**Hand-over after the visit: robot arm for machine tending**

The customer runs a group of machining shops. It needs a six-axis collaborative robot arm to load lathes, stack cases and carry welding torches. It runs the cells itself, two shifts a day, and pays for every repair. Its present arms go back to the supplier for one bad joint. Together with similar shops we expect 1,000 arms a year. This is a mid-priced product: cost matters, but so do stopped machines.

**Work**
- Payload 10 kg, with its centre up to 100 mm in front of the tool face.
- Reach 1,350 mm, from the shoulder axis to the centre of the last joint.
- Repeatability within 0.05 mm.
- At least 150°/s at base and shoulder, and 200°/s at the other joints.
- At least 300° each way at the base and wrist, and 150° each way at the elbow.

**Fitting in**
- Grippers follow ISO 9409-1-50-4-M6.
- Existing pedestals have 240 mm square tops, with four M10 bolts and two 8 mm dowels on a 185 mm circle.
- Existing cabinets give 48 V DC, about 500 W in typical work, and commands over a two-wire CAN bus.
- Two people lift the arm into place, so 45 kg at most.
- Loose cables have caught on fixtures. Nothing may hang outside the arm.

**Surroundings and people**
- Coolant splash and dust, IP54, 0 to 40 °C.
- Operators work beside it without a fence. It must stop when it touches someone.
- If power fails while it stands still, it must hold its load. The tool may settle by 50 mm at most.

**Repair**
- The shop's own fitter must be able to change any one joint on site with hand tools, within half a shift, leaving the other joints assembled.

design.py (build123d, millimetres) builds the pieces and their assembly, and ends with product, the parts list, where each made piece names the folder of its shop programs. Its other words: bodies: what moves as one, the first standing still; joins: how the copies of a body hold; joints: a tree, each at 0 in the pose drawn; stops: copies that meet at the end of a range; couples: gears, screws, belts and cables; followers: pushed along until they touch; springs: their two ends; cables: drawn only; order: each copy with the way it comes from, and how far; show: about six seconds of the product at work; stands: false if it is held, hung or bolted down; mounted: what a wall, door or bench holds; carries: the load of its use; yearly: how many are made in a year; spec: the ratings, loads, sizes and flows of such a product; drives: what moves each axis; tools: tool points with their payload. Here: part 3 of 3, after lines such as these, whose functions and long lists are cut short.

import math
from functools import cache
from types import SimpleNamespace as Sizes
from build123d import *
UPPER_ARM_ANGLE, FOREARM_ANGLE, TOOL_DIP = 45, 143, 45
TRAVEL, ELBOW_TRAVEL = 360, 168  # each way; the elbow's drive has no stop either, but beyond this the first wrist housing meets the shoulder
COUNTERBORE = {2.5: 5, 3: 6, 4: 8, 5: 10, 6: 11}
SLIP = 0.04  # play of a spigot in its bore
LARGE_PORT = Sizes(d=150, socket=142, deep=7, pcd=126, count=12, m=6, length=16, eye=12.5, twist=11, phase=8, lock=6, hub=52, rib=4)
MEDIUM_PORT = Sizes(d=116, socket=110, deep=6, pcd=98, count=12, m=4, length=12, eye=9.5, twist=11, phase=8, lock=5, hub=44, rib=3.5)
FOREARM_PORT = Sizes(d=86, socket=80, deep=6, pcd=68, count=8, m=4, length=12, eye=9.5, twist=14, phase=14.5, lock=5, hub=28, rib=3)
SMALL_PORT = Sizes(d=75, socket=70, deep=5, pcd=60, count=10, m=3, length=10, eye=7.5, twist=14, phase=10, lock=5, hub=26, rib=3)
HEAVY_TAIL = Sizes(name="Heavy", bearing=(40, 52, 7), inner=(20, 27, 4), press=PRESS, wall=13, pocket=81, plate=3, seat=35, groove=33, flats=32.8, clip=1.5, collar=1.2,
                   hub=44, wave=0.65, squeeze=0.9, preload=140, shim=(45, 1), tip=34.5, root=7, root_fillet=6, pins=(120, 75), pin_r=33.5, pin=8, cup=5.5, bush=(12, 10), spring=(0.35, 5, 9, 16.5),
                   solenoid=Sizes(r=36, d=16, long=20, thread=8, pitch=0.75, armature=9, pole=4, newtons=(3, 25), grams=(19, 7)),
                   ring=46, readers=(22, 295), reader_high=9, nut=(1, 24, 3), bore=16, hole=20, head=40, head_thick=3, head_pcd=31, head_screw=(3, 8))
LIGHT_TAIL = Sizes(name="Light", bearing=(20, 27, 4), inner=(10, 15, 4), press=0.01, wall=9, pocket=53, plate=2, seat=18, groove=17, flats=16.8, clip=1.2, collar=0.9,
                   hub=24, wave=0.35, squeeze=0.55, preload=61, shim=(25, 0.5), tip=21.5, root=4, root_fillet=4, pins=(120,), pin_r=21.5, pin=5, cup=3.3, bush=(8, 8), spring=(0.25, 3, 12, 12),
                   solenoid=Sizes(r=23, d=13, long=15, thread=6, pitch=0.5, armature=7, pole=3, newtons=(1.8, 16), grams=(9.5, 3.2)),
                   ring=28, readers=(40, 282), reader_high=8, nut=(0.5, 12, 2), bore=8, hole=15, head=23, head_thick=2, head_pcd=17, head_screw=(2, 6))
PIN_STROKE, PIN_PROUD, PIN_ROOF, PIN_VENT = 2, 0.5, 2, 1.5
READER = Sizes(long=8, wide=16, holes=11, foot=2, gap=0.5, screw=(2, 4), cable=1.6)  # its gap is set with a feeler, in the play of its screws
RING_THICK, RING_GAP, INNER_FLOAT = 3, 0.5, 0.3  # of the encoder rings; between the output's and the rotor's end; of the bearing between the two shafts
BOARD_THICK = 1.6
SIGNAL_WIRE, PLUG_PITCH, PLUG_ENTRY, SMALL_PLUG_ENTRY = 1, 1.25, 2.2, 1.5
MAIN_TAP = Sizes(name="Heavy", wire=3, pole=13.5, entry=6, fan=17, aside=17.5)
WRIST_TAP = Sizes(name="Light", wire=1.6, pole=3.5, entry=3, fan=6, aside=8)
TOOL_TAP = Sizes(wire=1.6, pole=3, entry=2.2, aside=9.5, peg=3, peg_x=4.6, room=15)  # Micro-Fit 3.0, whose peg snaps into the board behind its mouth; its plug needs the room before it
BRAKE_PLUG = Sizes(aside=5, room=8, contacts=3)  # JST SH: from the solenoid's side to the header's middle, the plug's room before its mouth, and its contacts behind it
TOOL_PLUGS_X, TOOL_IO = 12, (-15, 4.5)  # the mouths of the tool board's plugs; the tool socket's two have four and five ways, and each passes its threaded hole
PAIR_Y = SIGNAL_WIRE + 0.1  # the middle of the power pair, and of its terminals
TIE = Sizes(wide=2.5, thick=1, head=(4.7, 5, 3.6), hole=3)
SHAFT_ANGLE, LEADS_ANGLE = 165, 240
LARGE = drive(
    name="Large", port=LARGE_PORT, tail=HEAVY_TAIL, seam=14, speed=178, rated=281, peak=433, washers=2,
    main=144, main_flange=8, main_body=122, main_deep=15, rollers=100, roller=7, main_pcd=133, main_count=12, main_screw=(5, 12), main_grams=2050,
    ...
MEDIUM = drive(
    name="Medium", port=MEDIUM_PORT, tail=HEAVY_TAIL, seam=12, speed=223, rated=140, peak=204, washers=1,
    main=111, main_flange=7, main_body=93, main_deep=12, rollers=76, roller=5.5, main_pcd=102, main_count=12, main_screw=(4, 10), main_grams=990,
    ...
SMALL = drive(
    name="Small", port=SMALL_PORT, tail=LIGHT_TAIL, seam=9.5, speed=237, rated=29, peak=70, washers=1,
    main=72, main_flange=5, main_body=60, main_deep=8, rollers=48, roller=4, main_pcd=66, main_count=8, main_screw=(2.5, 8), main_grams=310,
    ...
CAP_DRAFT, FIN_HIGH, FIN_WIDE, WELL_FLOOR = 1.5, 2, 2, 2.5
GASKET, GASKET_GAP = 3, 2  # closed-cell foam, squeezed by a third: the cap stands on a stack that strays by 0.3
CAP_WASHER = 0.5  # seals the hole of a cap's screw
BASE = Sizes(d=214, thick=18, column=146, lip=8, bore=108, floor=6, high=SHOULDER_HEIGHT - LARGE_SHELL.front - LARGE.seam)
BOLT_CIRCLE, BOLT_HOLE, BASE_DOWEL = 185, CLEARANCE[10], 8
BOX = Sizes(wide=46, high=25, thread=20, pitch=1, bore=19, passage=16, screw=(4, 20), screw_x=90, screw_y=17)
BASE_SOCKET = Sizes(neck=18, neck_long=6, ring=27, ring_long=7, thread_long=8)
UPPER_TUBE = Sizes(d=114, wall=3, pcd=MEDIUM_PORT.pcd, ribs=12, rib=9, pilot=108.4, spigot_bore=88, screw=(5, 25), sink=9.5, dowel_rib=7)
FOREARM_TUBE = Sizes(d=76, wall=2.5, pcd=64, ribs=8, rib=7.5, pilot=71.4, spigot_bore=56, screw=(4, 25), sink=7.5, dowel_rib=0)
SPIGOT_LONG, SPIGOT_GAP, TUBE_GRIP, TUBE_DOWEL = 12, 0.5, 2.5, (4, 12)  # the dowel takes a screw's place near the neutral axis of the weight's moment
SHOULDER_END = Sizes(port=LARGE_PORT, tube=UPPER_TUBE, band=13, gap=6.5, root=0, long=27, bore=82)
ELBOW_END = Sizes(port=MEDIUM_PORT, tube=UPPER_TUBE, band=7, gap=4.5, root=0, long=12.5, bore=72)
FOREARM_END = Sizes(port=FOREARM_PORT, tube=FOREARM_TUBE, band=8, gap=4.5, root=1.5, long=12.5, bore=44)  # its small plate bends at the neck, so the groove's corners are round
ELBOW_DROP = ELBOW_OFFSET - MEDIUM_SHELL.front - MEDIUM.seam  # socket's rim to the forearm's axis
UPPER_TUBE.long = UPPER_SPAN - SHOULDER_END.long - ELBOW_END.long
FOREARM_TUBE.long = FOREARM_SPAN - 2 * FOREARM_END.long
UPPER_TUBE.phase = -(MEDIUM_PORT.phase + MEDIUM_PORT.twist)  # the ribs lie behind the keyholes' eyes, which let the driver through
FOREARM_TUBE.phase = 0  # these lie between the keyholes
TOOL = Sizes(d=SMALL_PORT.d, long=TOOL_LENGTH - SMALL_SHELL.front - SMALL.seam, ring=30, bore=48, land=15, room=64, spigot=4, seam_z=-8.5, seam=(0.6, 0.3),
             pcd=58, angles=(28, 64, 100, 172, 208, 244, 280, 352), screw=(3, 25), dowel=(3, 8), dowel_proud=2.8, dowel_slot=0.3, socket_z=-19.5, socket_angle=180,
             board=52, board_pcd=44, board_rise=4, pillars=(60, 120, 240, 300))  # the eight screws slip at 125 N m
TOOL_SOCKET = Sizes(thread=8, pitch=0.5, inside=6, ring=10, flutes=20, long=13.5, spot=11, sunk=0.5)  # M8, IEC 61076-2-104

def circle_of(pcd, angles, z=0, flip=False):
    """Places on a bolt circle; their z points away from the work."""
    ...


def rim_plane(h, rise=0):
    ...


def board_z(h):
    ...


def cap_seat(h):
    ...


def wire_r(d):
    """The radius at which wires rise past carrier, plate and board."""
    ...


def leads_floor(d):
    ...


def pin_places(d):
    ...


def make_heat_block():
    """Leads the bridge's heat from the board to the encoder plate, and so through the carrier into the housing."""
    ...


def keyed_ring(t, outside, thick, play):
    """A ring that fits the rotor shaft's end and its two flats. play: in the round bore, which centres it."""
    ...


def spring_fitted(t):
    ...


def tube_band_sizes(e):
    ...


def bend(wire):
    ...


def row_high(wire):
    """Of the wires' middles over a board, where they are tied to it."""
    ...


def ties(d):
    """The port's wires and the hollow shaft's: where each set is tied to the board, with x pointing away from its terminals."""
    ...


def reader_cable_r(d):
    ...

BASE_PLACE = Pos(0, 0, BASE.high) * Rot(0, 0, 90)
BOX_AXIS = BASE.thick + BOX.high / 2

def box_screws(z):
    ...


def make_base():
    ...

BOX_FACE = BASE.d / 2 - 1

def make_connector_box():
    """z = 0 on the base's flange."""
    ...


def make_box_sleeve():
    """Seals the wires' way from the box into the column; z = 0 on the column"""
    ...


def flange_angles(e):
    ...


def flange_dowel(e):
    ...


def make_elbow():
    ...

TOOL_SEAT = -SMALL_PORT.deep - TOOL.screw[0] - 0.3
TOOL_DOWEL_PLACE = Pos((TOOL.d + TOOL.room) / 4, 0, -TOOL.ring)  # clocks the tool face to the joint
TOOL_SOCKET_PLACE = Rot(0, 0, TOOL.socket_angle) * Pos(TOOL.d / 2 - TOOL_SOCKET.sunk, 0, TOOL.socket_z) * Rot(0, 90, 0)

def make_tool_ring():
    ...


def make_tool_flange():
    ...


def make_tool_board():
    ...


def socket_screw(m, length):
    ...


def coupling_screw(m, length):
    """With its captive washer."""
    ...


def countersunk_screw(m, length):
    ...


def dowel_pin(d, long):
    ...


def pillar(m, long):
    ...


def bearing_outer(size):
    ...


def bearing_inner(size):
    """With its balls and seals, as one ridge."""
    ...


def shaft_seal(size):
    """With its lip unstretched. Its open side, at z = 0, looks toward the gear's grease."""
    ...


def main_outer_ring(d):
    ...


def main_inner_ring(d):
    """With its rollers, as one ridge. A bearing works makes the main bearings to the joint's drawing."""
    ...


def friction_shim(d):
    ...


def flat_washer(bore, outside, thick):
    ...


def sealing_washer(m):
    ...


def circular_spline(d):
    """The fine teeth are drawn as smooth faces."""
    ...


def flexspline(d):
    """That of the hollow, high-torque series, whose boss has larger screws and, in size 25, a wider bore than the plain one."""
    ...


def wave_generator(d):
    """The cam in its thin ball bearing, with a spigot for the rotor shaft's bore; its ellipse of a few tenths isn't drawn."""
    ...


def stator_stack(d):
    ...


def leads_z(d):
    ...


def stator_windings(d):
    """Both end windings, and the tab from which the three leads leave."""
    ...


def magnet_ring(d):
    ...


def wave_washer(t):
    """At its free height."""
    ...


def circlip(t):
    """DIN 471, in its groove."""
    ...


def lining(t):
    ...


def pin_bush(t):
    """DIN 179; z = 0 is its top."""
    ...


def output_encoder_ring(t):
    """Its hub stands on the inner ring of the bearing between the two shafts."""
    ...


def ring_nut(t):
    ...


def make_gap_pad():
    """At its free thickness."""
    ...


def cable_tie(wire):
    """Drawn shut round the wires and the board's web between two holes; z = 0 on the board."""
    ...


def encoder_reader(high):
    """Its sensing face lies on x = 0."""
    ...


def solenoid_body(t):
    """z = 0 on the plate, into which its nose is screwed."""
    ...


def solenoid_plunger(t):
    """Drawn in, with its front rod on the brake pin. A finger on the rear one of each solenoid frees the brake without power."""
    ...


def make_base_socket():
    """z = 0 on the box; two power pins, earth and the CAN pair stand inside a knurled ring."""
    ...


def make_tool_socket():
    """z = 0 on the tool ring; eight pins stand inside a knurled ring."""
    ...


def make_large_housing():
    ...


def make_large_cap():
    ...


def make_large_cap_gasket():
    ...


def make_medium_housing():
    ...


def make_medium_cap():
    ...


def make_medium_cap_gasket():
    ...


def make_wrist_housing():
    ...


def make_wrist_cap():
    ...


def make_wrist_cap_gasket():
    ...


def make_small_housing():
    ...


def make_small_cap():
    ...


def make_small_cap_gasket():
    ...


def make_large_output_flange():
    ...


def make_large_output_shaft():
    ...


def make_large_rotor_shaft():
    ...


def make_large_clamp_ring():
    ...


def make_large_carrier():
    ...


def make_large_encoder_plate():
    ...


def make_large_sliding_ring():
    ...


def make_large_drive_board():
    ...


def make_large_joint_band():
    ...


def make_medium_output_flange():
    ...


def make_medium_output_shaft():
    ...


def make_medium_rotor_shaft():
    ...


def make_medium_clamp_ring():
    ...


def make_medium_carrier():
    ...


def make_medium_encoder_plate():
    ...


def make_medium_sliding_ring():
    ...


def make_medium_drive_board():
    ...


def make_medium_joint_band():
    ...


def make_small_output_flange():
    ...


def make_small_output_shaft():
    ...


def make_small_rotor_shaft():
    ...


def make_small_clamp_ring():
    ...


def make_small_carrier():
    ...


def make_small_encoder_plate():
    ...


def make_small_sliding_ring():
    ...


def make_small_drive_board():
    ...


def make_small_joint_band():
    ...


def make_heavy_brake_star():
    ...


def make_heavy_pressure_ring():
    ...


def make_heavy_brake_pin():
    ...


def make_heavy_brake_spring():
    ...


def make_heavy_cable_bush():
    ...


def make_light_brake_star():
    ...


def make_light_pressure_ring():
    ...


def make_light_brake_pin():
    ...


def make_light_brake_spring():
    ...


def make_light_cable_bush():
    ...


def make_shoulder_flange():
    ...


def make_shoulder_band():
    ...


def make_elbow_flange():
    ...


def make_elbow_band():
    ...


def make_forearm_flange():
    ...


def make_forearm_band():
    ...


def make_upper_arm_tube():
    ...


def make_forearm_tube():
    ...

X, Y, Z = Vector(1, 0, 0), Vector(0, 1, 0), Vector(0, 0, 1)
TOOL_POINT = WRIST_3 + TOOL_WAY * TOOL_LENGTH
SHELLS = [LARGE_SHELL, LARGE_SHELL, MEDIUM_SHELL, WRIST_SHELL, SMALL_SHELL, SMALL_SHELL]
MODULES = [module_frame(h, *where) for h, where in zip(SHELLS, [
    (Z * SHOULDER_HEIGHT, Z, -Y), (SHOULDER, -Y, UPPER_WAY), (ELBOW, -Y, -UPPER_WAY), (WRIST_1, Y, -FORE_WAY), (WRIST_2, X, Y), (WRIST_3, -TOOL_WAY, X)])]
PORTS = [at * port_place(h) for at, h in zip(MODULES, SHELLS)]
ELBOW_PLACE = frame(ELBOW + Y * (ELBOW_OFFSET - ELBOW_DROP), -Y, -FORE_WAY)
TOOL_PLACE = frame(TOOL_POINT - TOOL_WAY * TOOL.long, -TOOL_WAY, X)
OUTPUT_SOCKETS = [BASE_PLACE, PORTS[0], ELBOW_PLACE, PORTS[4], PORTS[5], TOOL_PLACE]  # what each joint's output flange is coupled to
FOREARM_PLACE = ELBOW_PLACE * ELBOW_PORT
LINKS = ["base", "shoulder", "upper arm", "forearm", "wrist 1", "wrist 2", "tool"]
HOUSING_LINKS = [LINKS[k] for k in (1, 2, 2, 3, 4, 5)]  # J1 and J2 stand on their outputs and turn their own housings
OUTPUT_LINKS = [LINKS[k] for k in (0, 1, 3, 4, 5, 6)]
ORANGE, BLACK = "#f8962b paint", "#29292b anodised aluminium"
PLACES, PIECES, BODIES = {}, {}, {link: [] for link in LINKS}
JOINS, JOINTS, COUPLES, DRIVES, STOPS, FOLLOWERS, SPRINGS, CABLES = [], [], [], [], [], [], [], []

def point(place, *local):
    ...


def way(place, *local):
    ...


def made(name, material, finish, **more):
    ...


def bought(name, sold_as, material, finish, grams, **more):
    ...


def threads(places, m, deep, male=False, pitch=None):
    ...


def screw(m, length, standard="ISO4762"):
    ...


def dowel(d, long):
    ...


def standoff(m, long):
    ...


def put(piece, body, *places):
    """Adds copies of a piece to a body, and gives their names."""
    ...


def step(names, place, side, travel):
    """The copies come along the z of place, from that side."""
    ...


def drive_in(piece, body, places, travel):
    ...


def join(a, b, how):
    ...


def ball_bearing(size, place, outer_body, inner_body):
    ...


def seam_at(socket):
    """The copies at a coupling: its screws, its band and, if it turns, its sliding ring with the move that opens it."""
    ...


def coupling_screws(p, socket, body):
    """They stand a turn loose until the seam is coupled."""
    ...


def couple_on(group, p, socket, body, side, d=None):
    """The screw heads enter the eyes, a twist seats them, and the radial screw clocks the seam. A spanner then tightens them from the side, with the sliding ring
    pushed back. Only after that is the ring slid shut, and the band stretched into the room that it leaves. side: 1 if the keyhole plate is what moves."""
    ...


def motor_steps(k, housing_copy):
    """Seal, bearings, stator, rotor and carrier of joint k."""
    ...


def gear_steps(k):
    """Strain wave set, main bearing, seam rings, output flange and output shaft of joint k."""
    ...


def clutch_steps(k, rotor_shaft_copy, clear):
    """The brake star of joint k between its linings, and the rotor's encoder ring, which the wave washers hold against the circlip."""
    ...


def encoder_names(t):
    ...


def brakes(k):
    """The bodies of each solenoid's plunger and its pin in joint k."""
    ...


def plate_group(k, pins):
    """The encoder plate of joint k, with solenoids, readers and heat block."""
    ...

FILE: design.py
def rear_steps(k, rotor_shaft_copy, output_shaft_copy):
    """Brake, encoders and board of joint k. Solenoid, linings, wave washers and encoders come from their makers in sizes ordered for the joint."""
    h, at, fixed, output, rotor = SHELLS[k], MODULES[k], HOUSING_LINKS[k], OUTPUT_LINKS[k], f"J{k + 1} rotor"
    d, t, level = h.drive, h.drive.tail, lambda z: at * Pos(0, 0, z)
    clear, seats = h.front + h.top - d.carrier_z + 20, [at * place for place in pin_places(d)]
    wells = [seat * Pos(0, 0, -t.bush[1]) for seat in seats]
    between = ball_bearing(t.inner, level(d.shaft_z - t.inner[2]), rotor, output)
    springs = put(made(f"{t.name} brake spring", "spring steel", "steel"), fixed, *wells)
    pins = [put(made(f"{t.name} brake pin", "alloy steel 42CrMo4", "ground steel"), brake, seat)[0] for (_, brake), seat in zip(brakes(k), seats)]
    ring = put(bought(f"{t.name} output encoder ring", encoder_names(t)[1], "steel with a magnetic rim", "dark grey plastic", 0.015 * (t.ring**2 - t.inner[0] ** 2)), output, level(d.shaft_z))
    nut = put(bought(f"{t.name} ring nut", "thin hexagon panel nut M{} x {}, {} across flats, {} high".format(t.inner[0], *t.nut), "steel", "nickel", 0.0024 * t.nut[1] ** 2 * t.nut[2],
                     threads=threads([Pos(0, 0, t.nut[2])], t.inner[0], t.nut[2], pitch=t.nut[0])), output, level(d.nut_z))
    bush = put(f"{t.name} cable bush", output, level(d.end_z))
    board = put(made(f"{d.name} drive board", "FR4", "green"), fixed, level(board_z(h)))
    straps = [put(bought(f"{tap.name} cable tie", f"cable tie {TIE.wide} x 100, nylon, 80 N", "pa66", "black plastic", 0.3, flexible=True), fixed, level(board_z(h)) * place)[0] for tap, place in ties(d)]
    for pair in ((between[1], output_shaft_copy), (bush, output_shaft_copy)):
        join(*pair, "press")
    for strap in straps:
        join([strap], board, "tie")
    for spring, (_, brake), well in zip(springs, brakes(k), wells):
        SPRINGS.append({"copy": spring, "from": [fixed, point(well, 0, 0, 0)], "to": [brake, point(well, 0, 0, spring_fitted(t))]})
    join(between[0], rotor_shaft_copy, "glue")
    pillars = lambda z, long: drive_in(standoff(d.pillar, long), fixed, [at * s for s in circle_of(d.pillar_pcd, d.pillars, z)], clear)
    return [*(step(names, at, 1, clear) for names in (between[0] + between[1], springs, pins)), *clutch_steps(k, rotor_shaft_copy, clear), *(step(names, at, 1, clear) for names in (ring, nut, bush)),
            plate_group(k, pins), step([f"@J{k + 1} encoder plate"], at, 1, clear), pillars(d.plate_z + t.plate, h.board_rise), step(board, at, 1, clear),
            pillars(board_z(h) + BOARD_THICK, h.cap_rise), {"put": straps, "in_place": "tied"}]


def joint_module(k):
    """Joint k, built and tested aside."""
    h, at, fixed, name = SHELLS[k], MODULES[k], HOUSING_LINKS[k], f"J{k + 1}"
    d, axis = h.drive, {"at": point(MODULES[k], 0, 0, SHELLS[k].front), "axis": way(MODULES[k], 0, 0, 1)}
    posed, travel = {1: UPPER_ARM_ANGLE - 90, 2: FOREARM_ANGLE - UPPER_ARM_ANGLE}.get(k, 0), ELBOW_TRAVEL if k == 2 else TRAVEL
    JOINTS.append({"name": name, "type": "hinge", "on": LINKS[k], "moves": LINKS[k + 1], **axis, "range": [-travel - posed, travel - posed]})
    JOINTS.append({"name": f"{name} rotor", "type": "hinge", "on": fixed, "moves": f"{name} rotor", **axis})
    shell = put(made(f"{h.name} housing", "aluminium A356", ORANGE), fixed, at)
    motor, stator, magnets, rotor_shaft_copy = motor_steps(k, shell)
    gear, output_shaft_copy = gear_steps(k)
    # rated: the lesser of the gear's largest average torque and the motor's all-day torque x 100 x 70 %; peak: the gear's repeated peak
    DRIVES.append({"joint": name, "by": stator + magnets, "rated": d.rated, "peak": d.peak, "speed": d.speed, "brake": True})
    return {"group": name, "steps": [{"put": shell}, *motor, *gear, *rear_steps(k, rotor_shaft_copy, output_shaft_copy), coupling_screws(h.port, PORTS[k], fixed)]}


def cap_steps(k):
    h, at, fixed = SHELLS[k], MODULES[k], HOUSING_LINKS[k]
    d = h.drive
    seal = put(made(f"{h.name} cap gasket", "foam", "black foam"), fixed, at * Location(rim_plane(h, (GASKET_GAP - GASKET) / 2)))
    join(seal, [name for name in BODIES[fixed] if name.startswith(f"{h.name} housing")], "glue")  # so it can't creep along the slanted rim, and stays there when the cap comes off
    washer = bought(f"Sealing washer M{d.pillar}", f"nylon sealing washer M{d.pillar}, {COUNTERBORE[d.pillar]} x {CAP_WASHER}", "PA6", "black plastic", 0.1)
    wells = lambda rise: [at * s for s in circle_of(d.pillar_pcd, d.pillars, cap_seat(h) + WELL_FLOOR + rise)]
    return [step(seal, at, 1, 60), step(put(made(f"{h.name} cap", "PC-ABS V0", "#2e2e30 plastic"), fixed, at), at, 1, 60),
            drive_in(washer, fixed, wells(0), 25), drive_in(screw(*d.cap_screw), fixed, wells(CAP_WASHER), 25)]


def arm_tube(name, t, body, ends):
    """A tube, with a flange bonded, dowelled and screwed to each end. ends: the flange's name, sizes and socket."""
    pipe = put(made(name, "aluminium 6063-T6", ORANGE), body, ends[0][2] * Pos(0, 0, ends[0][1].long))
    steps = [{"put": pipe}]
    for end, e, socket in ends:
        flange = put(made(f"{end} flange", "aluminium 6061-T6", ORANGE), body, socket)
        rubber = put(made(f"{end} band", "rubber NBR", "black rubber"), body, socket * Pos(0, 0, (e.band - tube_band_sizes(e)[2]) / 2))
        pin = put(dowel(*TUBE_DOWEL), body, socket * flange_dowel(e)[0] * Pos(0, 0, -TUBE_DOWEL[1] / 2))
        join(flange, pipe, "glue")
        join(pin, flange, "press")
        join(rubber, flange, "press")
        seam_at(socket).band = rubber
        steps += [{"group": f"{flange[0]} with dowel", "steps": [{"put": flange}, step(pin, socket, 1, 10)]}, step([f"@{flange[0]} with dowel"], socket, -1, 25),
                  drive_in(screw(*t.screw), body, [socket * s for s in circle_of(t.pcd, flange_angles(e)[0], e.long - TUBE_GRIP, flip=True)], 60)]
    return {"group": name, "steps": steps}


def base_steps():
    base = put(made("Base", "aluminium 6061-T6", BLACK), "base", Pos())
    box = put(made("Connector box", "aluminium 6061-T6", BLACK), "base", Pos(0, 0, BASE.thick))
    socket = bought("Base socket", "circular panel socket M20, 2 power pins 60 V 50 A, earth and 2 signal pins", "brass, nickel plated", "nickel", 45,
                    threads=threads([Pos()], BOX.thread, BASE_SOCKET.thread_long, True, BOX.pitch))
    sleeve = put(made("Box sleeve", "rubber NBR", "black rubber"), "base", Pos(BASE.column / 2, 0, BOX_AXIS) * Rot(0, 90, 0))
    join(sleeve, base, "press")
    return [{"group": "Foot", "steps": [{"put": base}, step(sleeve, Rot(0, 90, 0), 1, 50), step(box, Rot(0, 90, 0), 1, 50), drive_in(screw(*BOX.screw), "base", box_screws(BOX.screw[0] + 1), 30),
                                        drive_in(socket, "base", [Pos(BOX_FACE, 0, BOX_AXIS) * Rot(0, 90, 0)], 20), coupling_screws(LARGE_PORT, BASE_PLACE, "base")]}, {"put": ["@Foot"]}]


def elbow_group():
    casting = put(made("Elbow", "aluminium A356", ORANGE), "forearm", ELBOW_PLACE)
    return {"group": "Elbow", "steps": [{"put": casting}, coupling_screws(MEDIUM_PORT, ELBOW_PLACE, "forearm"), coupling_screws(FOREARM_PORT, FOREARM_PLACE, "forearm")]}


TOOL_BOARD_Z = TOOL.spigot - TOOL.ring + TOOL.board_rise


def tool_group():
    t, at = TOOL, TOOL_PLACE
    posts = lambda z: [at * s for s in circle_of(t.board_pcd, t.pillars, z)]
    socket = bought("Tool socket", "circular connector M8 A, 8 pins, panel, with leads, 30 V, 1.5 A", "brass, nickel plated", "nickel", 7,
                    threads=threads([Pos()], TOOL_SOCKET.thread, TOOL_SOCKET.inside, True, TOOL_SOCKET.pitch))
    ring = put(made("Tool ring", "aluminium 6061-T6", "polished aluminium"), "tool", at)
    pin = put(dowel(*t.dowel), "tool", at * TOOL_DOWEL_PLACE * Pos(0, 0, -t.dowel_proud))
    join(pin, ring, "press")
    return {"group": "Tool end", "steps": [
        {"put": put(made("Tool flange", "aluminium 6061-T6", "#4a4444 anodised aluminium"), "tool", at)},
        drive_in(standoff(2.5, t.board_rise), "tool", posts(t.spigot - t.ring), 15),
        drive_in(made("Tool board", "FR4", "green"), "tool", [at * Pos(0, 0, TOOL_BOARD_Z)], 15),
        drive_in(screw(2.5, 4), "tool", posts(TOOL_BOARD_Z + BOARD_THICK), 15),
        {"group": "Tool ring with dowel", "steps": [{"put": ring}, step(pin, at, -1, 10)]}, step(["@Tool ring with dowel"], at, 1, 30),
        drive_in(screw(*t.screw), "tool", [at * s for s in circle_of(t.pcd, t.angles, TOOL_SEAT)], 40),
        drive_in(socket, "tool", [at * TOOL_SOCKET_PLACE], 15), coupling_screws(SMALL_PORT, at, "tool")]}


# Socket screws in metal are class 12.9, and all screws in metal take thread locker; the faces round each gear's grease, and the tool flange's spigot, are laid in anaerobic sealant.
# Only the caps' screws go in dry, as their PC-ABS bosses would craze if they were wetted.
# The coupling screws' locker cures slowly; they are tightened crosswise, in two rounds, within its open time. Tape holds each sliding ring back until then.
# The arm is built on a pedestal, and the elbow is straight while the forearm's screws are tightened, so that the spanner's handle swings free. A joint band goes in lip first.
ORDER = [
    *base_steps(),
    joint_module(0), *couple_on("J1", LARGE_PORT, BASE_PLACE, "base", 1),
    joint_module(1), *couple_on("J2", LARGE_PORT, PORTS[0], "shoulder", 1),
    arm_tube("Upper arm tube", UPPER_TUBE, "upper arm", [("Shoulder", SHOULDER_END, PORTS[1]), ("Elbow", ELBOW_END, PORTS[2])]),
    *couple_on("Upper arm tube", LARGE_PORT, PORTS[1], "upper arm", 1),
    joint_module(2), *couple_on("J3", MEDIUM_PORT, PORTS[2], "upper arm", -1),
    elbow_group(), *couple_on("Elbow", MEDIUM_PORT, ELBOW_PLACE, "forearm", -1),
    arm_tube("Forearm tube", FOREARM_TUBE, "forearm", [("Forearm", FOREARM_END, FOREARM_PLACE), ("Forearm", FOREARM_END, PORTS[3])]),
    *couple_on("Forearm tube", FOREARM_PORT, FOREARM_PLACE, "forearm", 1),
    joint_module(3), *couple_on("J4", FOREARM_PORT, PORTS[3], "forearm", -1),
    joint_module(4), *couple_on("J5", SMALL_PORT, PORTS[4], "wrist 1", -1),
    joint_module(5), *couple_on("J6", SMALL_PORT, PORTS[5], "wrist 2", -1),
    tool_group(), *couple_on("Tool end", SMALL_PORT, TOOL_PLACE, "tool", -1, TOOL.d),
    *[s for k in range(6) for s in cap_steps(k)],
]


# ================================================================ wiring
# Four wires lie side by side: +48 V, 0 V, CAN high and CAN low. A station is a body, a place whose z is their way, and each wire's x and y there.
WIRE_COLOURS = ("red plastic", "black plastic", "blue plastic", "white plastic")


def side_by_side(wire):
    ys = ((wire + 0.1) / 2, -(wire + 0.1) / 2, -wire - 0.5 * SIGNAL_WIRE - 0.15, -wire - 1.5 * SIGNAL_WIRE - 0.25)
    return [(0, PAIR_Y + y) for y in ys]


def fanned(tap):
    """At the power terminals and the lower CAN plug beside them, where a station's x points down."""
    return [*((0, PAIR_Y + side * tap.pole / 2) for side in (1, -1)), *((tap.entry - PLUG_ENTRY, PAIR_Y - tap.aside + side * PLUG_PITCH / 2) for side in (1, -1))]


def station(body, place, at, along, offsets):
    return body, place * Location(Plane(at, x_dir=Y.cross(Vector(along)), z_dir=along)), offsets


def backward(stations):
    return [(body, place * Rot(0, 180, 0), [(-x, y) for x, y in offsets]) for body, place, offsets in reversed(stations)]


def off_board(k, tap, tie, straight, down_to):
    """From the terminals of joint k under a tie, on by straight, and over the board's edge down to a height in the housing."""
    h, body, row, r, high = SHELLS[k], HOUSING_LINKS[k], side_by_side(tap.wire), bend(tap.wire), row_high(tap.wire)
    at, onward = MODULES[k] * Pos(0, 0, board_z(h)) * tie, [((straight, 0, high), X)] if straight else []
    ways = [((0, 0, high), X), *onward, ((straight + r, 0, high - r), -Z), ((straight + r, 0, down_to - board_z(h) - BOARD_THICK), -Z)]
    return [station(body, at, (-tap.fan, 0, tap.entry), X, fanned(tap)), *(station(body, at, *where, row) for where in ways)]

def port_run(k):
    """From the board's edge down beside the motor, and out through the side port."""
    h = SHELLS[k]
    tap, tie = ties(h.drive)[0]
    r = bend(tap.wire)
    return [*off_board(k, tap, tie, 0, h.front + r), station(HOUSING_LINKS[k], MODULES[k], (wire_r(h.drive) + r, 0, h.front), X, side_by_side(tap.wire))]


def shaft_run(k):
    """From the board's middle into the hollow shaft, in which the wires twist."""
    d = SHELLS[k].drive
    tap, tie = ties(d)[1]
    return off_board(k, tap, tie, d.tie_r - bend(tap.wire), d.carrier_z)


def through_flange(k, like):
    """The station in joint k's output flange, on the way out, with the wires lying as at the station like."""
    d, socket = SHELLS[k].drive, OUTPUT_SOCKETS[k]
    along, across = Vector(way(socket, 0, 0, -1)), Vector(way(like[1], 0, 1, 0))
    return OUTPUT_LINKS[k], Location(Plane(point(socket, 0, 0, 4 - d.port.deep), x_dir=across.cross(along), z_dir=along)), like[2]


def twisted(a, b):
    """Two stations between a and b, which lie in line, so that the wires wind round each other instead of crossing."""
    relative = a[1].inverse() * b[1]
    across = way(relative, 1, 0, 0)
    angle = math.degrees(math.atan2(across[1], across[0]))
    return [(body, a[1] * Pos(0, 0, share * relative.position.Z) * Rot(0, 0, share * angle), a[2]) for body, share in ((a[0], 1 / 3), (b[0], 2 / 3))]


def out_of_shaft(k, onward):
    run, flange = shaft_run(k), through_flange(k, onward[0])
    return [*run, *twisted(run[-1], flange), flange, *onward]


def cable(d, finish, stations):
    CABLES.append({"d": d, "finish": finish, "through": [[body, point(place, *offset, 0), way(place, 0, 0, 1)] for body, place, offset in stations]})


def harness(wire, stations):
    for n, colour in enumerate(WIRE_COLOURS):
        cable(wire if n < 2 else SIGNAL_WIRE, colour, [(body, place, offsets[n]) for body, place, offsets in stations])


def motor_mouth(d):
    """The radius at which the motor's leads enter their terminals, on top of the board."""
    return leads_floor(d) - d.bridge


def reader_mouth(d):
    return reader_cable_r(d) - bend(READER.cable)


def brake_loop(t):
    """The radius of the half turn in which the solenoid's leads reach the header beside it."""
    return (t.solenoid.d / 2 + BRAKE_PLUG.aside) / 2


def brake_mouths(t):
    return [Rot(0, 0, angle) * Pos(t.solenoid.r, -2 * brake_loop(t)) * Rot(0, 0, 180) for angle in t.pins]


def joint_leads(k):
    """The motor's three phases, both encoders' cables and each solenoid's two leads."""
    h, at, body = SHELLS[k], MODULES[k], HOUSING_LINKS[k]
    d, t = h.drive, h.drive.tail
    top, turn = board_z(h) + BOARD_THICK, lambda angle: at * Rot(0, 0, angle)
    entry, r = top + d.entry, bend(d.lead)
    for side, colour in zip((-1, 0, 1), ("yellow plastic", "green plastic", "brown plastic")):
        rising = [station(body, turn(LEADS_ANGLE), *where, (0, side * (d.lead + 1.2))) for where in (
            ((d.leads_r, 0, leads_z(d)), Z), ((d.leads_r, 0, entry - r), Z), ((d.leads_r - r, 0, entry), -X))]
        cable(d.lead, colour, [*rising, station(body, turn(LEADS_ANGLE), (motor_mouth(d), 0, entry), -X, (0, side * d.pole))])
    low, high, x, r = d.plate_z + t.plate + READER.foot / 2, top + SMALL_PLUG_ENTRY, reader_cable_r(d), bend(READER.cable)
    foot = t.ring / 2 + READER.gap + READER.long
    onward = [((x - r, 0, low), X)] if x - r > foot + 1 else []
    for angle in t.readers:
        cable(READER.cable, "grey plastic", [station(body, turn(angle), *where, (0, 0)) for where in (
            ((foot, 0, low), X), *onward, ((x, 0, low + r), Z), ((x, 0, high - r), Z), ((reader_mouth(d), 0, high), -X))])
    r = brake_loop(t)
    for mouth in [at * place for place in brake_mouths(t)]:
        loop = [mouth * Pos(t.solenoid.d / 2, -r) * Rot(0, 0, angle) * Pos(0, r) for angle in (-180, -90, 0)]
        for y, colour in ((-0.5, "red plastic"), (0.5, "black plastic")):
            cable(0.9, colour, [station(body, place, (0, 0, high), -X, (0, y)) for place in (*loop, mouth * Pos(-BRAKE_PLUG.contacts, 0))])


def wire_up():
    heavy, light = MAIN_TAP.wire, WRIST_TAP.wire
    row, r = side_by_side(heavy), 1.5 * bend(heavy)
    harness(heavy, out_of_shaft(0, [station("base", Pos(), *where, row) for where in (
        ((0, 0, BOX_AXIS + r), -Z), ((r, 0, BOX_AXIS), X), ((BOX_FACE - BASE_SOCKET.thread_long, 0, BOX_AXIS), X))]))
    harness(heavy, out_of_shaft(1, backward(port_run(0))))
    near, far = port_run(1), backward(port_run(2))
    harness(heavy, [*near, *twisted(near[-1], far[0]), *far])
    r, far = ELBOW_DROP - 12, backward(port_run(3))
    near = [station("forearm", ELBOW_PLACE, *where, side_by_side(light)) for where in (((0, 0, r - ELBOW_DROP), -Z), ((-r, 0, -ELBOW_DROP), -X))]
    harness(light, out_of_shaft(2, [*near, *twisted(near[-1], far[0]), *far]))
    for k in (3, 4):
        harness(light, out_of_shaft(k, backward(port_run(k + 1))))
    top, r = TOOL_BOARD_Z + BOARD_THICK, bend(light)
    harness(light, out_of_shaft(5, [station("tool", TOOL_PLACE, (0, 0, top + TOOL_TAP.entry + r + 3), -Z, side_by_side(light)),
                                    station("tool", TOOL_PLACE, (TOOL_PLUGS_X, 0, top + TOOL_TAP.entry), X, fanned(TOOL_TAP))]))
    for side in (-1, 1):
        cable(1.8, "grey plastic", [station("tool", TOOL_PLACE, (x, 0, top + SMALL_PLUG_ENTRY), X, (0, side * y)) for x, y in ((TOOL_SOCKET.inside + TOOL_SOCKET.sunk - TOOL.d / 2, 1), TOOL_IO)])
    for k in range(6):
        joint_leads(k)


wire_up()


def copies(name, piece):
    return [place * piece for place in PLACES[name]]


if __name__ == "__main__":
    assembly = Compound(children=[
        *copies("Base", make_base()),  # Base
        *copies("Connector box", make_connector_box()),  # Connector box
        *copies("Box sleeve", make_box_sleeve()),  # Box sleeve
        *copies("Large housing", make_large_housing()),  # Large housing
        *copies("Large rotor shaft", make_large_rotor_shaft()),  # Large rotor shaft
        *copies("Large carrier", make_large_carrier()),  # Large carrier
        *copies("Large clamp ring", make_large_clamp_ring()),  # Large clamp ring
        *copies("Large joint band", make_large_joint_band()),  # Large joint band
        *copies("Large sliding ring", make_large_sliding_ring()),  # Large sliding ring
        *copies("Large output flange", make_large_output_flange()),  # Large output flange
        *copies("Large output shaft", make_large_output_shaft()),  # Large output shaft
        *copies("Heavy cable bush", make_heavy_cable_bush()),  # Heavy cable bush
        *copies("Heavy brake spring", make_heavy_brake_spring()),  # Heavy brake spring
        *copies("Heavy brake pin", make_heavy_brake_pin()),  # Heavy brake pin
        *copies("Heavy pressure ring", make_heavy_pressure_ring()),  # Heavy pressure ring
        *copies("Heavy brake star", make_heavy_brake_star()),  # Heavy brake star
        *copies("Large encoder plate", make_large_encoder_plate()),  # Large encoder plate
        *copies("Heat block", make_heat_block()),  # Heat block
        *copies("Large drive board", make_large_drive_board()),  # Large drive board
        *copies("Upper arm tube", make_upper_arm_tube()),  # Upper arm tube
        *copies("Shoulder flange", make_shoulder_flange()),  # Shoulder flange
        *copies("Shoulder band", make_shoulder_band()),  # Shoulder band
        *copies("Elbow flange", make_elbow_flange()),  # Elbow flange
        *copies("Elbow band", make_elbow_band()),  # Elbow band
        *copies("Medium housing", make_medium_housing()),  # Medium housing
        *copies("Medium rotor shaft", make_medium_rotor_shaft()),  # Medium rotor shaft
        *copies("Medium carrier", make_medium_carrier()),  # Medium carrier
        *copies("Medium clamp ring", make_medium_clamp_ring()),  # Medium clamp ring
        *copies("Medium joint band", make_medium_joint_band()),  # Medium joint band
        *copies("Medium sliding ring", make_medium_sliding_ring()),  # Medium sliding ring
        *copies("Medium output flange", make_medium_output_flange()),  # Medium output flange
        *copies("Medium output shaft", make_medium_output_shaft()),  # Medium output shaft
        *copies("Medium encoder plate", make_medium_encoder_plate()),  # Medium encoder plate
        *copies("Medium drive board", make_medium_drive_board()),  # Medium drive board
        *copies("Elbow", make_elbow()),  # Elbow
        *copies("Forearm tube", make_forearm_tube()),  # Forearm tube
        *copies("Forearm flange", make_forearm_flange()),  # Forearm flange
        *copies("Forearm band", make_forearm_band()),  # Forearm band
        *copies("Wrist housing", make_wrist_housing()),  # Wrist housing
        *copies("Small rotor shaft", make_small_rotor_shaft()),  # Small rotor shaft
        *copies("Small carrier", make_small_carrier()),  # Small carrier
        *copies("Small clamp ring", make_small_clamp_ring()),  # Small clamp ring
        *copies("Small joint band", make_small_joint_band()),  # Small joint band
        *copies("Small sliding ring", make_small_sliding_ring()),  # Small sliding ring
        *copies("Small output flange", make_small_output_flange()),  # Small output flange
        *copies("Small output shaft", make_small_output_shaft()),  # Small output shaft
        *copies("Light cable bush", make_light_cable_bush()),  # Light cable bush
        *copies("Light brake spring", make_light_brake_spring()),  # Light brake spring
        *copies("Light brake pin", make_light_brake_pin()),  # Light brake pin
        *copies("Light pressure ring", make_light_pressure_ring()),  # Light pressure ring
        *copies("Light brake star", make_light_brake_star()),  # Light brake star
        *copies("Small encoder plate", make_small_encoder_plate()),  # Small encoder plate
        *copies("Small drive board", make_small_drive_board()),  # Small drive board
        *copies("Small housing", make_small_housing()),  # Small housing
        *copies("Tool flange", make_tool_flange()),  # Tool flange
        *copies("Tool board", make_tool_board()),  # Tool board
        *copies("Tool ring", make_tool_ring()),  # Tool ring
        *copies("Large cap gasket", make_large_cap_gasket()),  # Large cap gasket
        *copies("Large cap", make_large_cap()),  # Large cap
        *copies("Medium cap gasket", make_medium_cap_gasket()),  # Medium cap gasket
        *copies("Medium cap", make_medium_cap()),  # Medium cap
        *copies("Wrist cap gasket", make_wrist_cap_gasket()),  # Wrist cap gasket
        *copies("Wrist cap", make_wrist_cap()),  # Wrist cap
        *copies("Small cap gasket", make_small_cap_gasket()),  # Small cap gasket
        *copies("Small cap", make_small_cap()),  # Small cap
        *copies("Base socket", make_base_socket()),  # Base socket
        *copies("Large shaft seal", shaft_seal(LARGE.seal)),  # Large shaft seal
        *copies("Bearing 50x65x7 outer ring", bearing_outer((50, 65, 7))),  # Bearing 50x65x7 outer ring
        *copies("Bearing 50x65x7 inner ring", bearing_inner((50, 65, 7))),  # Bearing 50x65x7 inner ring
        *copies("Bearing 40x52x7 outer ring", bearing_outer((40, 52, 7))),  # Bearing 40x52x7 outer ring
        *copies("Bearing 40x52x7 inner ring", bearing_inner((40, 52, 7))),  # Bearing 40x52x7 inner ring
        *copies("Large stator", stator_stack(LARGE)),  # Large stator
        *copies("Large windings", stator_windings(LARGE)),  # Large windings
        *copies("Large magnet ring", magnet_ring(LARGE)),  # Large magnet ring
        *copies("Large circular spline", circular_spline(LARGE)),  # Large circular spline
        *copies("Large flexspline", flexspline(LARGE)),  # Large flexspline
        *copies("Large wave generator", wave_generator(LARGE)),  # Large wave generator
        *copies("Large main bearing outer ring", main_outer_ring(LARGE)),  # Large main bearing outer ring
        *copies("Large main bearing inner ring", main_inner_ring(LARGE)),  # Large main bearing inner ring
        *copies("Large friction shim", friction_shim(LARGE)),  # Large friction shim
        *copies("Bearing 20x27x4 outer ring", bearing_outer((20, 27, 4))),  # Bearing 20x27x4 outer ring
        *copies("Bearing 20x27x4 inner ring", bearing_inner((20, 27, 4))),  # Bearing 20x27x4 inner ring
        *copies("Heavy wave washer", wave_washer(HEAVY_TAIL)),  # Heavy wave washer
        *copies("Heavy shim ring", flat_washer(HEAVY_TAIL.seat + 0.1, *HEAVY_TAIL.shim)),  # Heavy shim ring
        *copies("Heavy circlip", circlip(HEAVY_TAIL)),  # Heavy circlip
        *copies("Heavy rotor encoder ring", keyed_ring(HEAVY_TAIL, HEAVY_TAIL.ring, RING_THICK, SLIP)),  # Heavy rotor encoder ring
        *copies("Heavy output encoder ring", output_encoder_ring(HEAVY_TAIL)),  # Heavy output encoder ring
        *copies("Heavy rotor encoder reader", encoder_reader(RING_THICK)),  # Heavy rotor encoder reader
        *copies("Heavy output encoder reader", encoder_reader(HEAVY_TAIL.reader_high)),  # Heavy output encoder reader
        *copies("Heavy ring nut", ring_nut(HEAVY_TAIL)),  # Heavy ring nut
        *copies("Heavy friction lining", lining(HEAVY_TAIL)),  # Heavy friction lining
        *copies("Heavy pin bush", pin_bush(HEAVY_TAIL)),  # Heavy pin bush
        *copies("Heavy solenoid", solenoid_body(HEAVY_TAIL)),  # Heavy solenoid
        *copies("Heavy solenoid plunger", solenoid_plunger(HEAVY_TAIL)),  # Heavy solenoid plunger
        *copies("Heavy cable tie", cable_tie(MAIN_TAP.wire)),  # Heavy cable tie
        *copies("Medium shaft seal", shaft_seal(MEDIUM.seal)),  # Medium shaft seal
        *copies("Medium stator", stator_stack(MEDIUM)),  # Medium stator
        *copies("Medium windings", stator_windings(MEDIUM)),  # Medium windings
        *copies("Medium magnet ring", magnet_ring(MEDIUM)),  # Medium magnet ring
        *copies("Medium circular spline", circular_spline(MEDIUM)),  # Medium circular spline
        *copies("Medium flexspline", flexspline(MEDIUM)),  # Medium flexspline
        *copies("Medium wave generator", wave_generator(MEDIUM)),  # Medium wave generator
        *copies("Medium main bearing outer ring", main_outer_ring(MEDIUM)),  # Medium main bearing outer ring
        *copies("Medium main bearing inner ring", main_inner_ring(MEDIUM)),  # Medium main bearing inner ring
        *copies("Medium friction shim", friction_shim(MEDIUM)),  # Medium friction shim
        *copies("Small shaft seal", shaft_seal(SMALL.seal)),  # Small shaft seal
        *copies("Bearing 25x32x4 outer ring", bearing_outer((25, 32, 4))),  # Bearing 25x32x4 outer ring
        *copies("Bearing 25x32x4 inner ring", bearing_inner((25, 32, 4))),  # Bearing 25x32x4 inner ring
        *copies("Small stator", stator_stack(SMALL)),  # Small stator
        *copies("Small windings", stator_windings(SMALL)),  # Small windings
        *copies("Small magnet ring", magnet_ring(SMALL)),  # Small magnet ring
        *copies("Small circular spline", circular_spline(SMALL)),  # Small circular spline
        *copies("Small flexspline", flexspline(SMALL)),  # Small flexspline
        *copies("Small wave generator", wave_generator(SMALL)),  # Small wave generator
        *copies("Small main bearing outer ring", main_outer_ring(SMALL)),  # Small main bearing outer ring
        *copies("Small main bearing inner ring", main_inner_ring(SMALL)),  # Small main bearing inner ring
        *copies("Small friction shim", friction_shim(SMALL)),  # Small friction shim
        *copies("Bearing 10x15x4 outer ring", bearing_outer((10, 15, 4))),  # Bearing 10x15x4 outer ring
        *copies("Bearing 10x15x4 inner ring", bearing_inner((10, 15, 4))),  # Bearing 10x15x4 inner ring
        *copies("Light wave washer", wave_washer(LIGHT_TAIL)),  # Light wave washer
        *copies("Light shim ring", flat_washer(LIGHT_TAIL.seat + 0.1, *LIGHT_TAIL.shim)),  # Light shim ring
        *copies("Light circlip", circlip(LIGHT_TAIL)),  # Light circlip
        *copies("Light rotor encoder ring", keyed_ring(LIGHT_TAIL, LIGHT_TAIL.ring, RING_THICK, SLIP)),  # Light rotor encoder ring
        *copies("Light output encoder ring", output_encoder_ring(LIGHT_TAIL)),  # Light output encoder ring
        *copies("Light rotor encoder reader", encoder_reader(RING_THICK)),  # Light rotor encoder reader
        *copies("Light output encoder reader", encoder_reader(LIGHT_TAIL.reader_high)),  # Light output encoder reader
        *copies("Light ring nut", ring_nut(LIGHT_TAIL)),  # Light ring nut
        *copies("Light friction lining", lining(LIGHT_TAIL)),  # Light friction lining
        *copies("Light pin bush", pin_bush(LIGHT_TAIL)),  # Light pin bush
        *copies("Light solenoid", solenoid_body(LIGHT_TAIL)),  # Light solenoid
        *copies("Light solenoid plunger", solenoid_plunger(LIGHT_TAIL)),  # Light solenoid plunger
        *copies("Light cable tie", cable_tie(WRIST_TAP.wire)),  # Light cable tie
        *copies("Tool socket", make_tool_socket()),  # Tool socket
        *copies("Gap pad", make_gap_pad()),  # Gap pad
        *copies("Dowel 3x8", dowel_pin(3, 8)),  # Dowel 3x8
        *copies("Dowel 4x12", dowel_pin(4, 12)),  # Dowel 4x12
        *copies("Sealing washer M4", sealing_washer(4)),  # Sealing washer M4
        *copies("Sealing washer M3", sealing_washer(3)),  # Sealing washer M3
        *copies("Coupling screw M3x10", coupling_screw(3, 10)),  # Coupling screw M3x10
        *copies("Coupling screw M4x12", coupling_screw(4, 12)),  # Coupling screw M4x12
        *copies("Coupling screw M6x16", coupling_screw(6, 16)),  # Coupling screw M6x16
        *copies("Countersunk screw M3x8", countersunk_screw(3, 8)),  # Countersunk screw M3x8
        *copies("Pillar M2.5x4", pillar(2.5, 4)),  # Pillar M2.5x4
        *copies("Pillar M3x10", pillar(3, 10)),  # Pillar M3x10
        *copies("Pillar M3x40", pillar(3, 40)),  # Pillar M3x40
        *copies("Pillar M3x5", pillar(3, 5)),  # Pillar M3x5
        *copies("Pillar M4x15", pillar(4, 15)),  # Pillar M4x15
        *copies("Pillar M4x25", pillar(4, 25)),  # Pillar M4x25
        *copies("Screw M2.5x10", socket_screw(2.5, 10)),  # Screw M2.5x10
        *copies("Screw M2.5x4", socket_screw(2.5, 4)),  # Screw M2.5x4
        *copies("Screw M2.5x8", socket_screw(2.5, 8)),  # Screw M2.5x8
        *copies("Screw M2x4", socket_screw(2, 4)),  # Screw M2x4
        *copies("Screw M2x6", socket_screw(2, 6)),  # Screw M2x6
        *copies("Screw M3x12", socket_screw(3, 12)),  # Screw M3x12
        *copies("Screw M3x16", socket_screw(3, 16)),  # Screw M3x16
        *copies("Screw M3x25", socket_screw(3, 25)),  # Screw M3x25
        *copies("Screw M3x5", socket_screw(3, 5)),  # Screw M3x5
        *copies("Screw M3x6", socket_screw(3, 6)),  # Screw M3x6
        *copies("Screw M3x8", socket_screw(3, 8)),  # Screw M3x8
        *copies("Screw M4x10", socket_screw(4, 10)),  # Screw M4x10
        *copies("Screw M4x12", socket_screw(4, 12)),  # Screw M4x12
        *copies("Screw M4x18", socket_screw(4, 18)),  # Screw M4x18
        *copies("Screw M4x20", socket_screw(4, 20)),  # Screw M4x20
        *copies("Screw M4x25", socket_screw(4, 25)),  # Screw M4x25
        *copies("Screw M4x30", socket_screw(4, 30)),  # Screw M4x30
        *copies("Screw M5x12", socket_screw(5, 12)),  # Screw M5x12
        *copies("Screw M5x25", socket_screw(5, 25)),  # Screw M5x25
        *copies("Screw M5x35", socket_screw(5, 35)),  # Screw M5x35
        *copies("Screw M6x16", socket_screw(6, 16)),  # Screw M6x16
        *copies("Screw M8x20", socket_screw(8, 20)),  # Screw M8x20
    ])

product = {
    "name": "Six-axis collaborative robot arm, 10 kg, 1350 mm",
    "yearly": 1000,
    "pieces": PIECES,
    "bodies": BODIES,
    "joins": JOINS,
    "joints": JOINTS,
    "couples": COUPLES,
    "stops": STOPS,
    "followers": FOLLOWERS,
    "springs": SPRINGS,
    "drives": DRIVES,
    "tools": [{"on": "Tool flange-1", "at": list(TOOL_POINT), "payload_kg": 10}],
    # Rails: 48 V through the base socket, 10 A typical and 42 A for moments, behind a slow 32 A fuse in the cabinet. The cabinet's 2 ohm resistor, on the arm's side of the
    # contactors, takes what the motors feed back. The rail is looped from board to board in thin-walled PTFE wire, tied to each board: 2.5 mm2 with ring lugs on screw posts
    # (85 A, at J3 50 A) as far as J3, and behind a 10 A fuse there 0.75 mm2 in 17.5 A screw terminals and the tool board's keyed plug, which has a 1.5 A fuse.
    # Step-down converters on each drive board make 12 V 1 A (1.5 A at J1 to J3, which have two solenoids) and from that 5 V 0.3 A (encoders, and 3.3 V 0.1 A for controller and CAN); the tool board makes 24 V 0.8 A,
    # current-limited, for the tool socket, and 3.3 V. The base socket's earth pin lies on its shell, and so on the base.
    # Motors: three leads each to their board's bridge, 25 A rms (39 peak) at J1 and J2 and 17 A (23) at J3 on 50 A posts, 4.4 A (10.5) at the wrist; each phase has its shunt
    # and amplifier. Encoders: a six-core cable from each reader to a plug on the board. Brakes: two leads from each solenoid to a plug on the board, pulled in one after the other, each switched by a transistor with a flywheel
    # diode: 0.75 A for a tenth of a second, then chopped to 0.3 A. Commands come over the blue and white CAN pair.
    # Stop: the button on the pendant has the drives brake to rest, and a safety timer then opens the contactors and switches the resistor on, which pulls the rail under 38 V
    # in 1 ms. On each board gate driver and brake hang on a switched 12 V rail, whose latch is cleared without the controller when the 48 V leaves the window of 38 to 55 V
    # or the watchdog runs out: the bridge dies and the pins rise. The same happens at speed if the power fails, which stars, pins and clutches bear.
    "cables": CABLES,
    "order": ORDER,
    "show": [{"move": {"J1": -35, "J2": 60, "J3": -3, "J4": 57, "J5": 45, "J6": -180}, "seconds": 1.3},
             {"move": {"J2": 80, "J3": 10, "J4": 90}, "seconds": 0.6},
             {"move": {"J2": 60, "J3": -3, "J4": 57}, "seconds": 0.6},
             {"move": {"J1": 110, "J2": 78, "J3": -35, "J4": 43, "J6": 180}, "seconds": 2.2},
             {"move": {"J2": 94, "J3": -28, "J4": 66}, "seconds": 0.6},
             {"move": {"J2": 78, "J3": -35, "J4": 43}, "seconds": 0.6},
             {"move": {f"J{k}": 0 for k in range(1, 7)}, "seconds": 1.4},
             {"move": {magnet: PIN_STROKE for k in range(6) for magnet, _ in brakes(k)}, "seconds": 0.2}],
    "stands": False,
    "mounted": ["Base-1"],
    "carries": [{"on": ["Tool flange-1"], "newtons": 100}],
    "spec": {"grams": 38500, "volts": 48, "watts": 500, "ip": 54, "mates": [["Tool flange-1", "PCD 50"], ["Base-1", f"PCD {BOLT_CIRCLE}"]]},
}
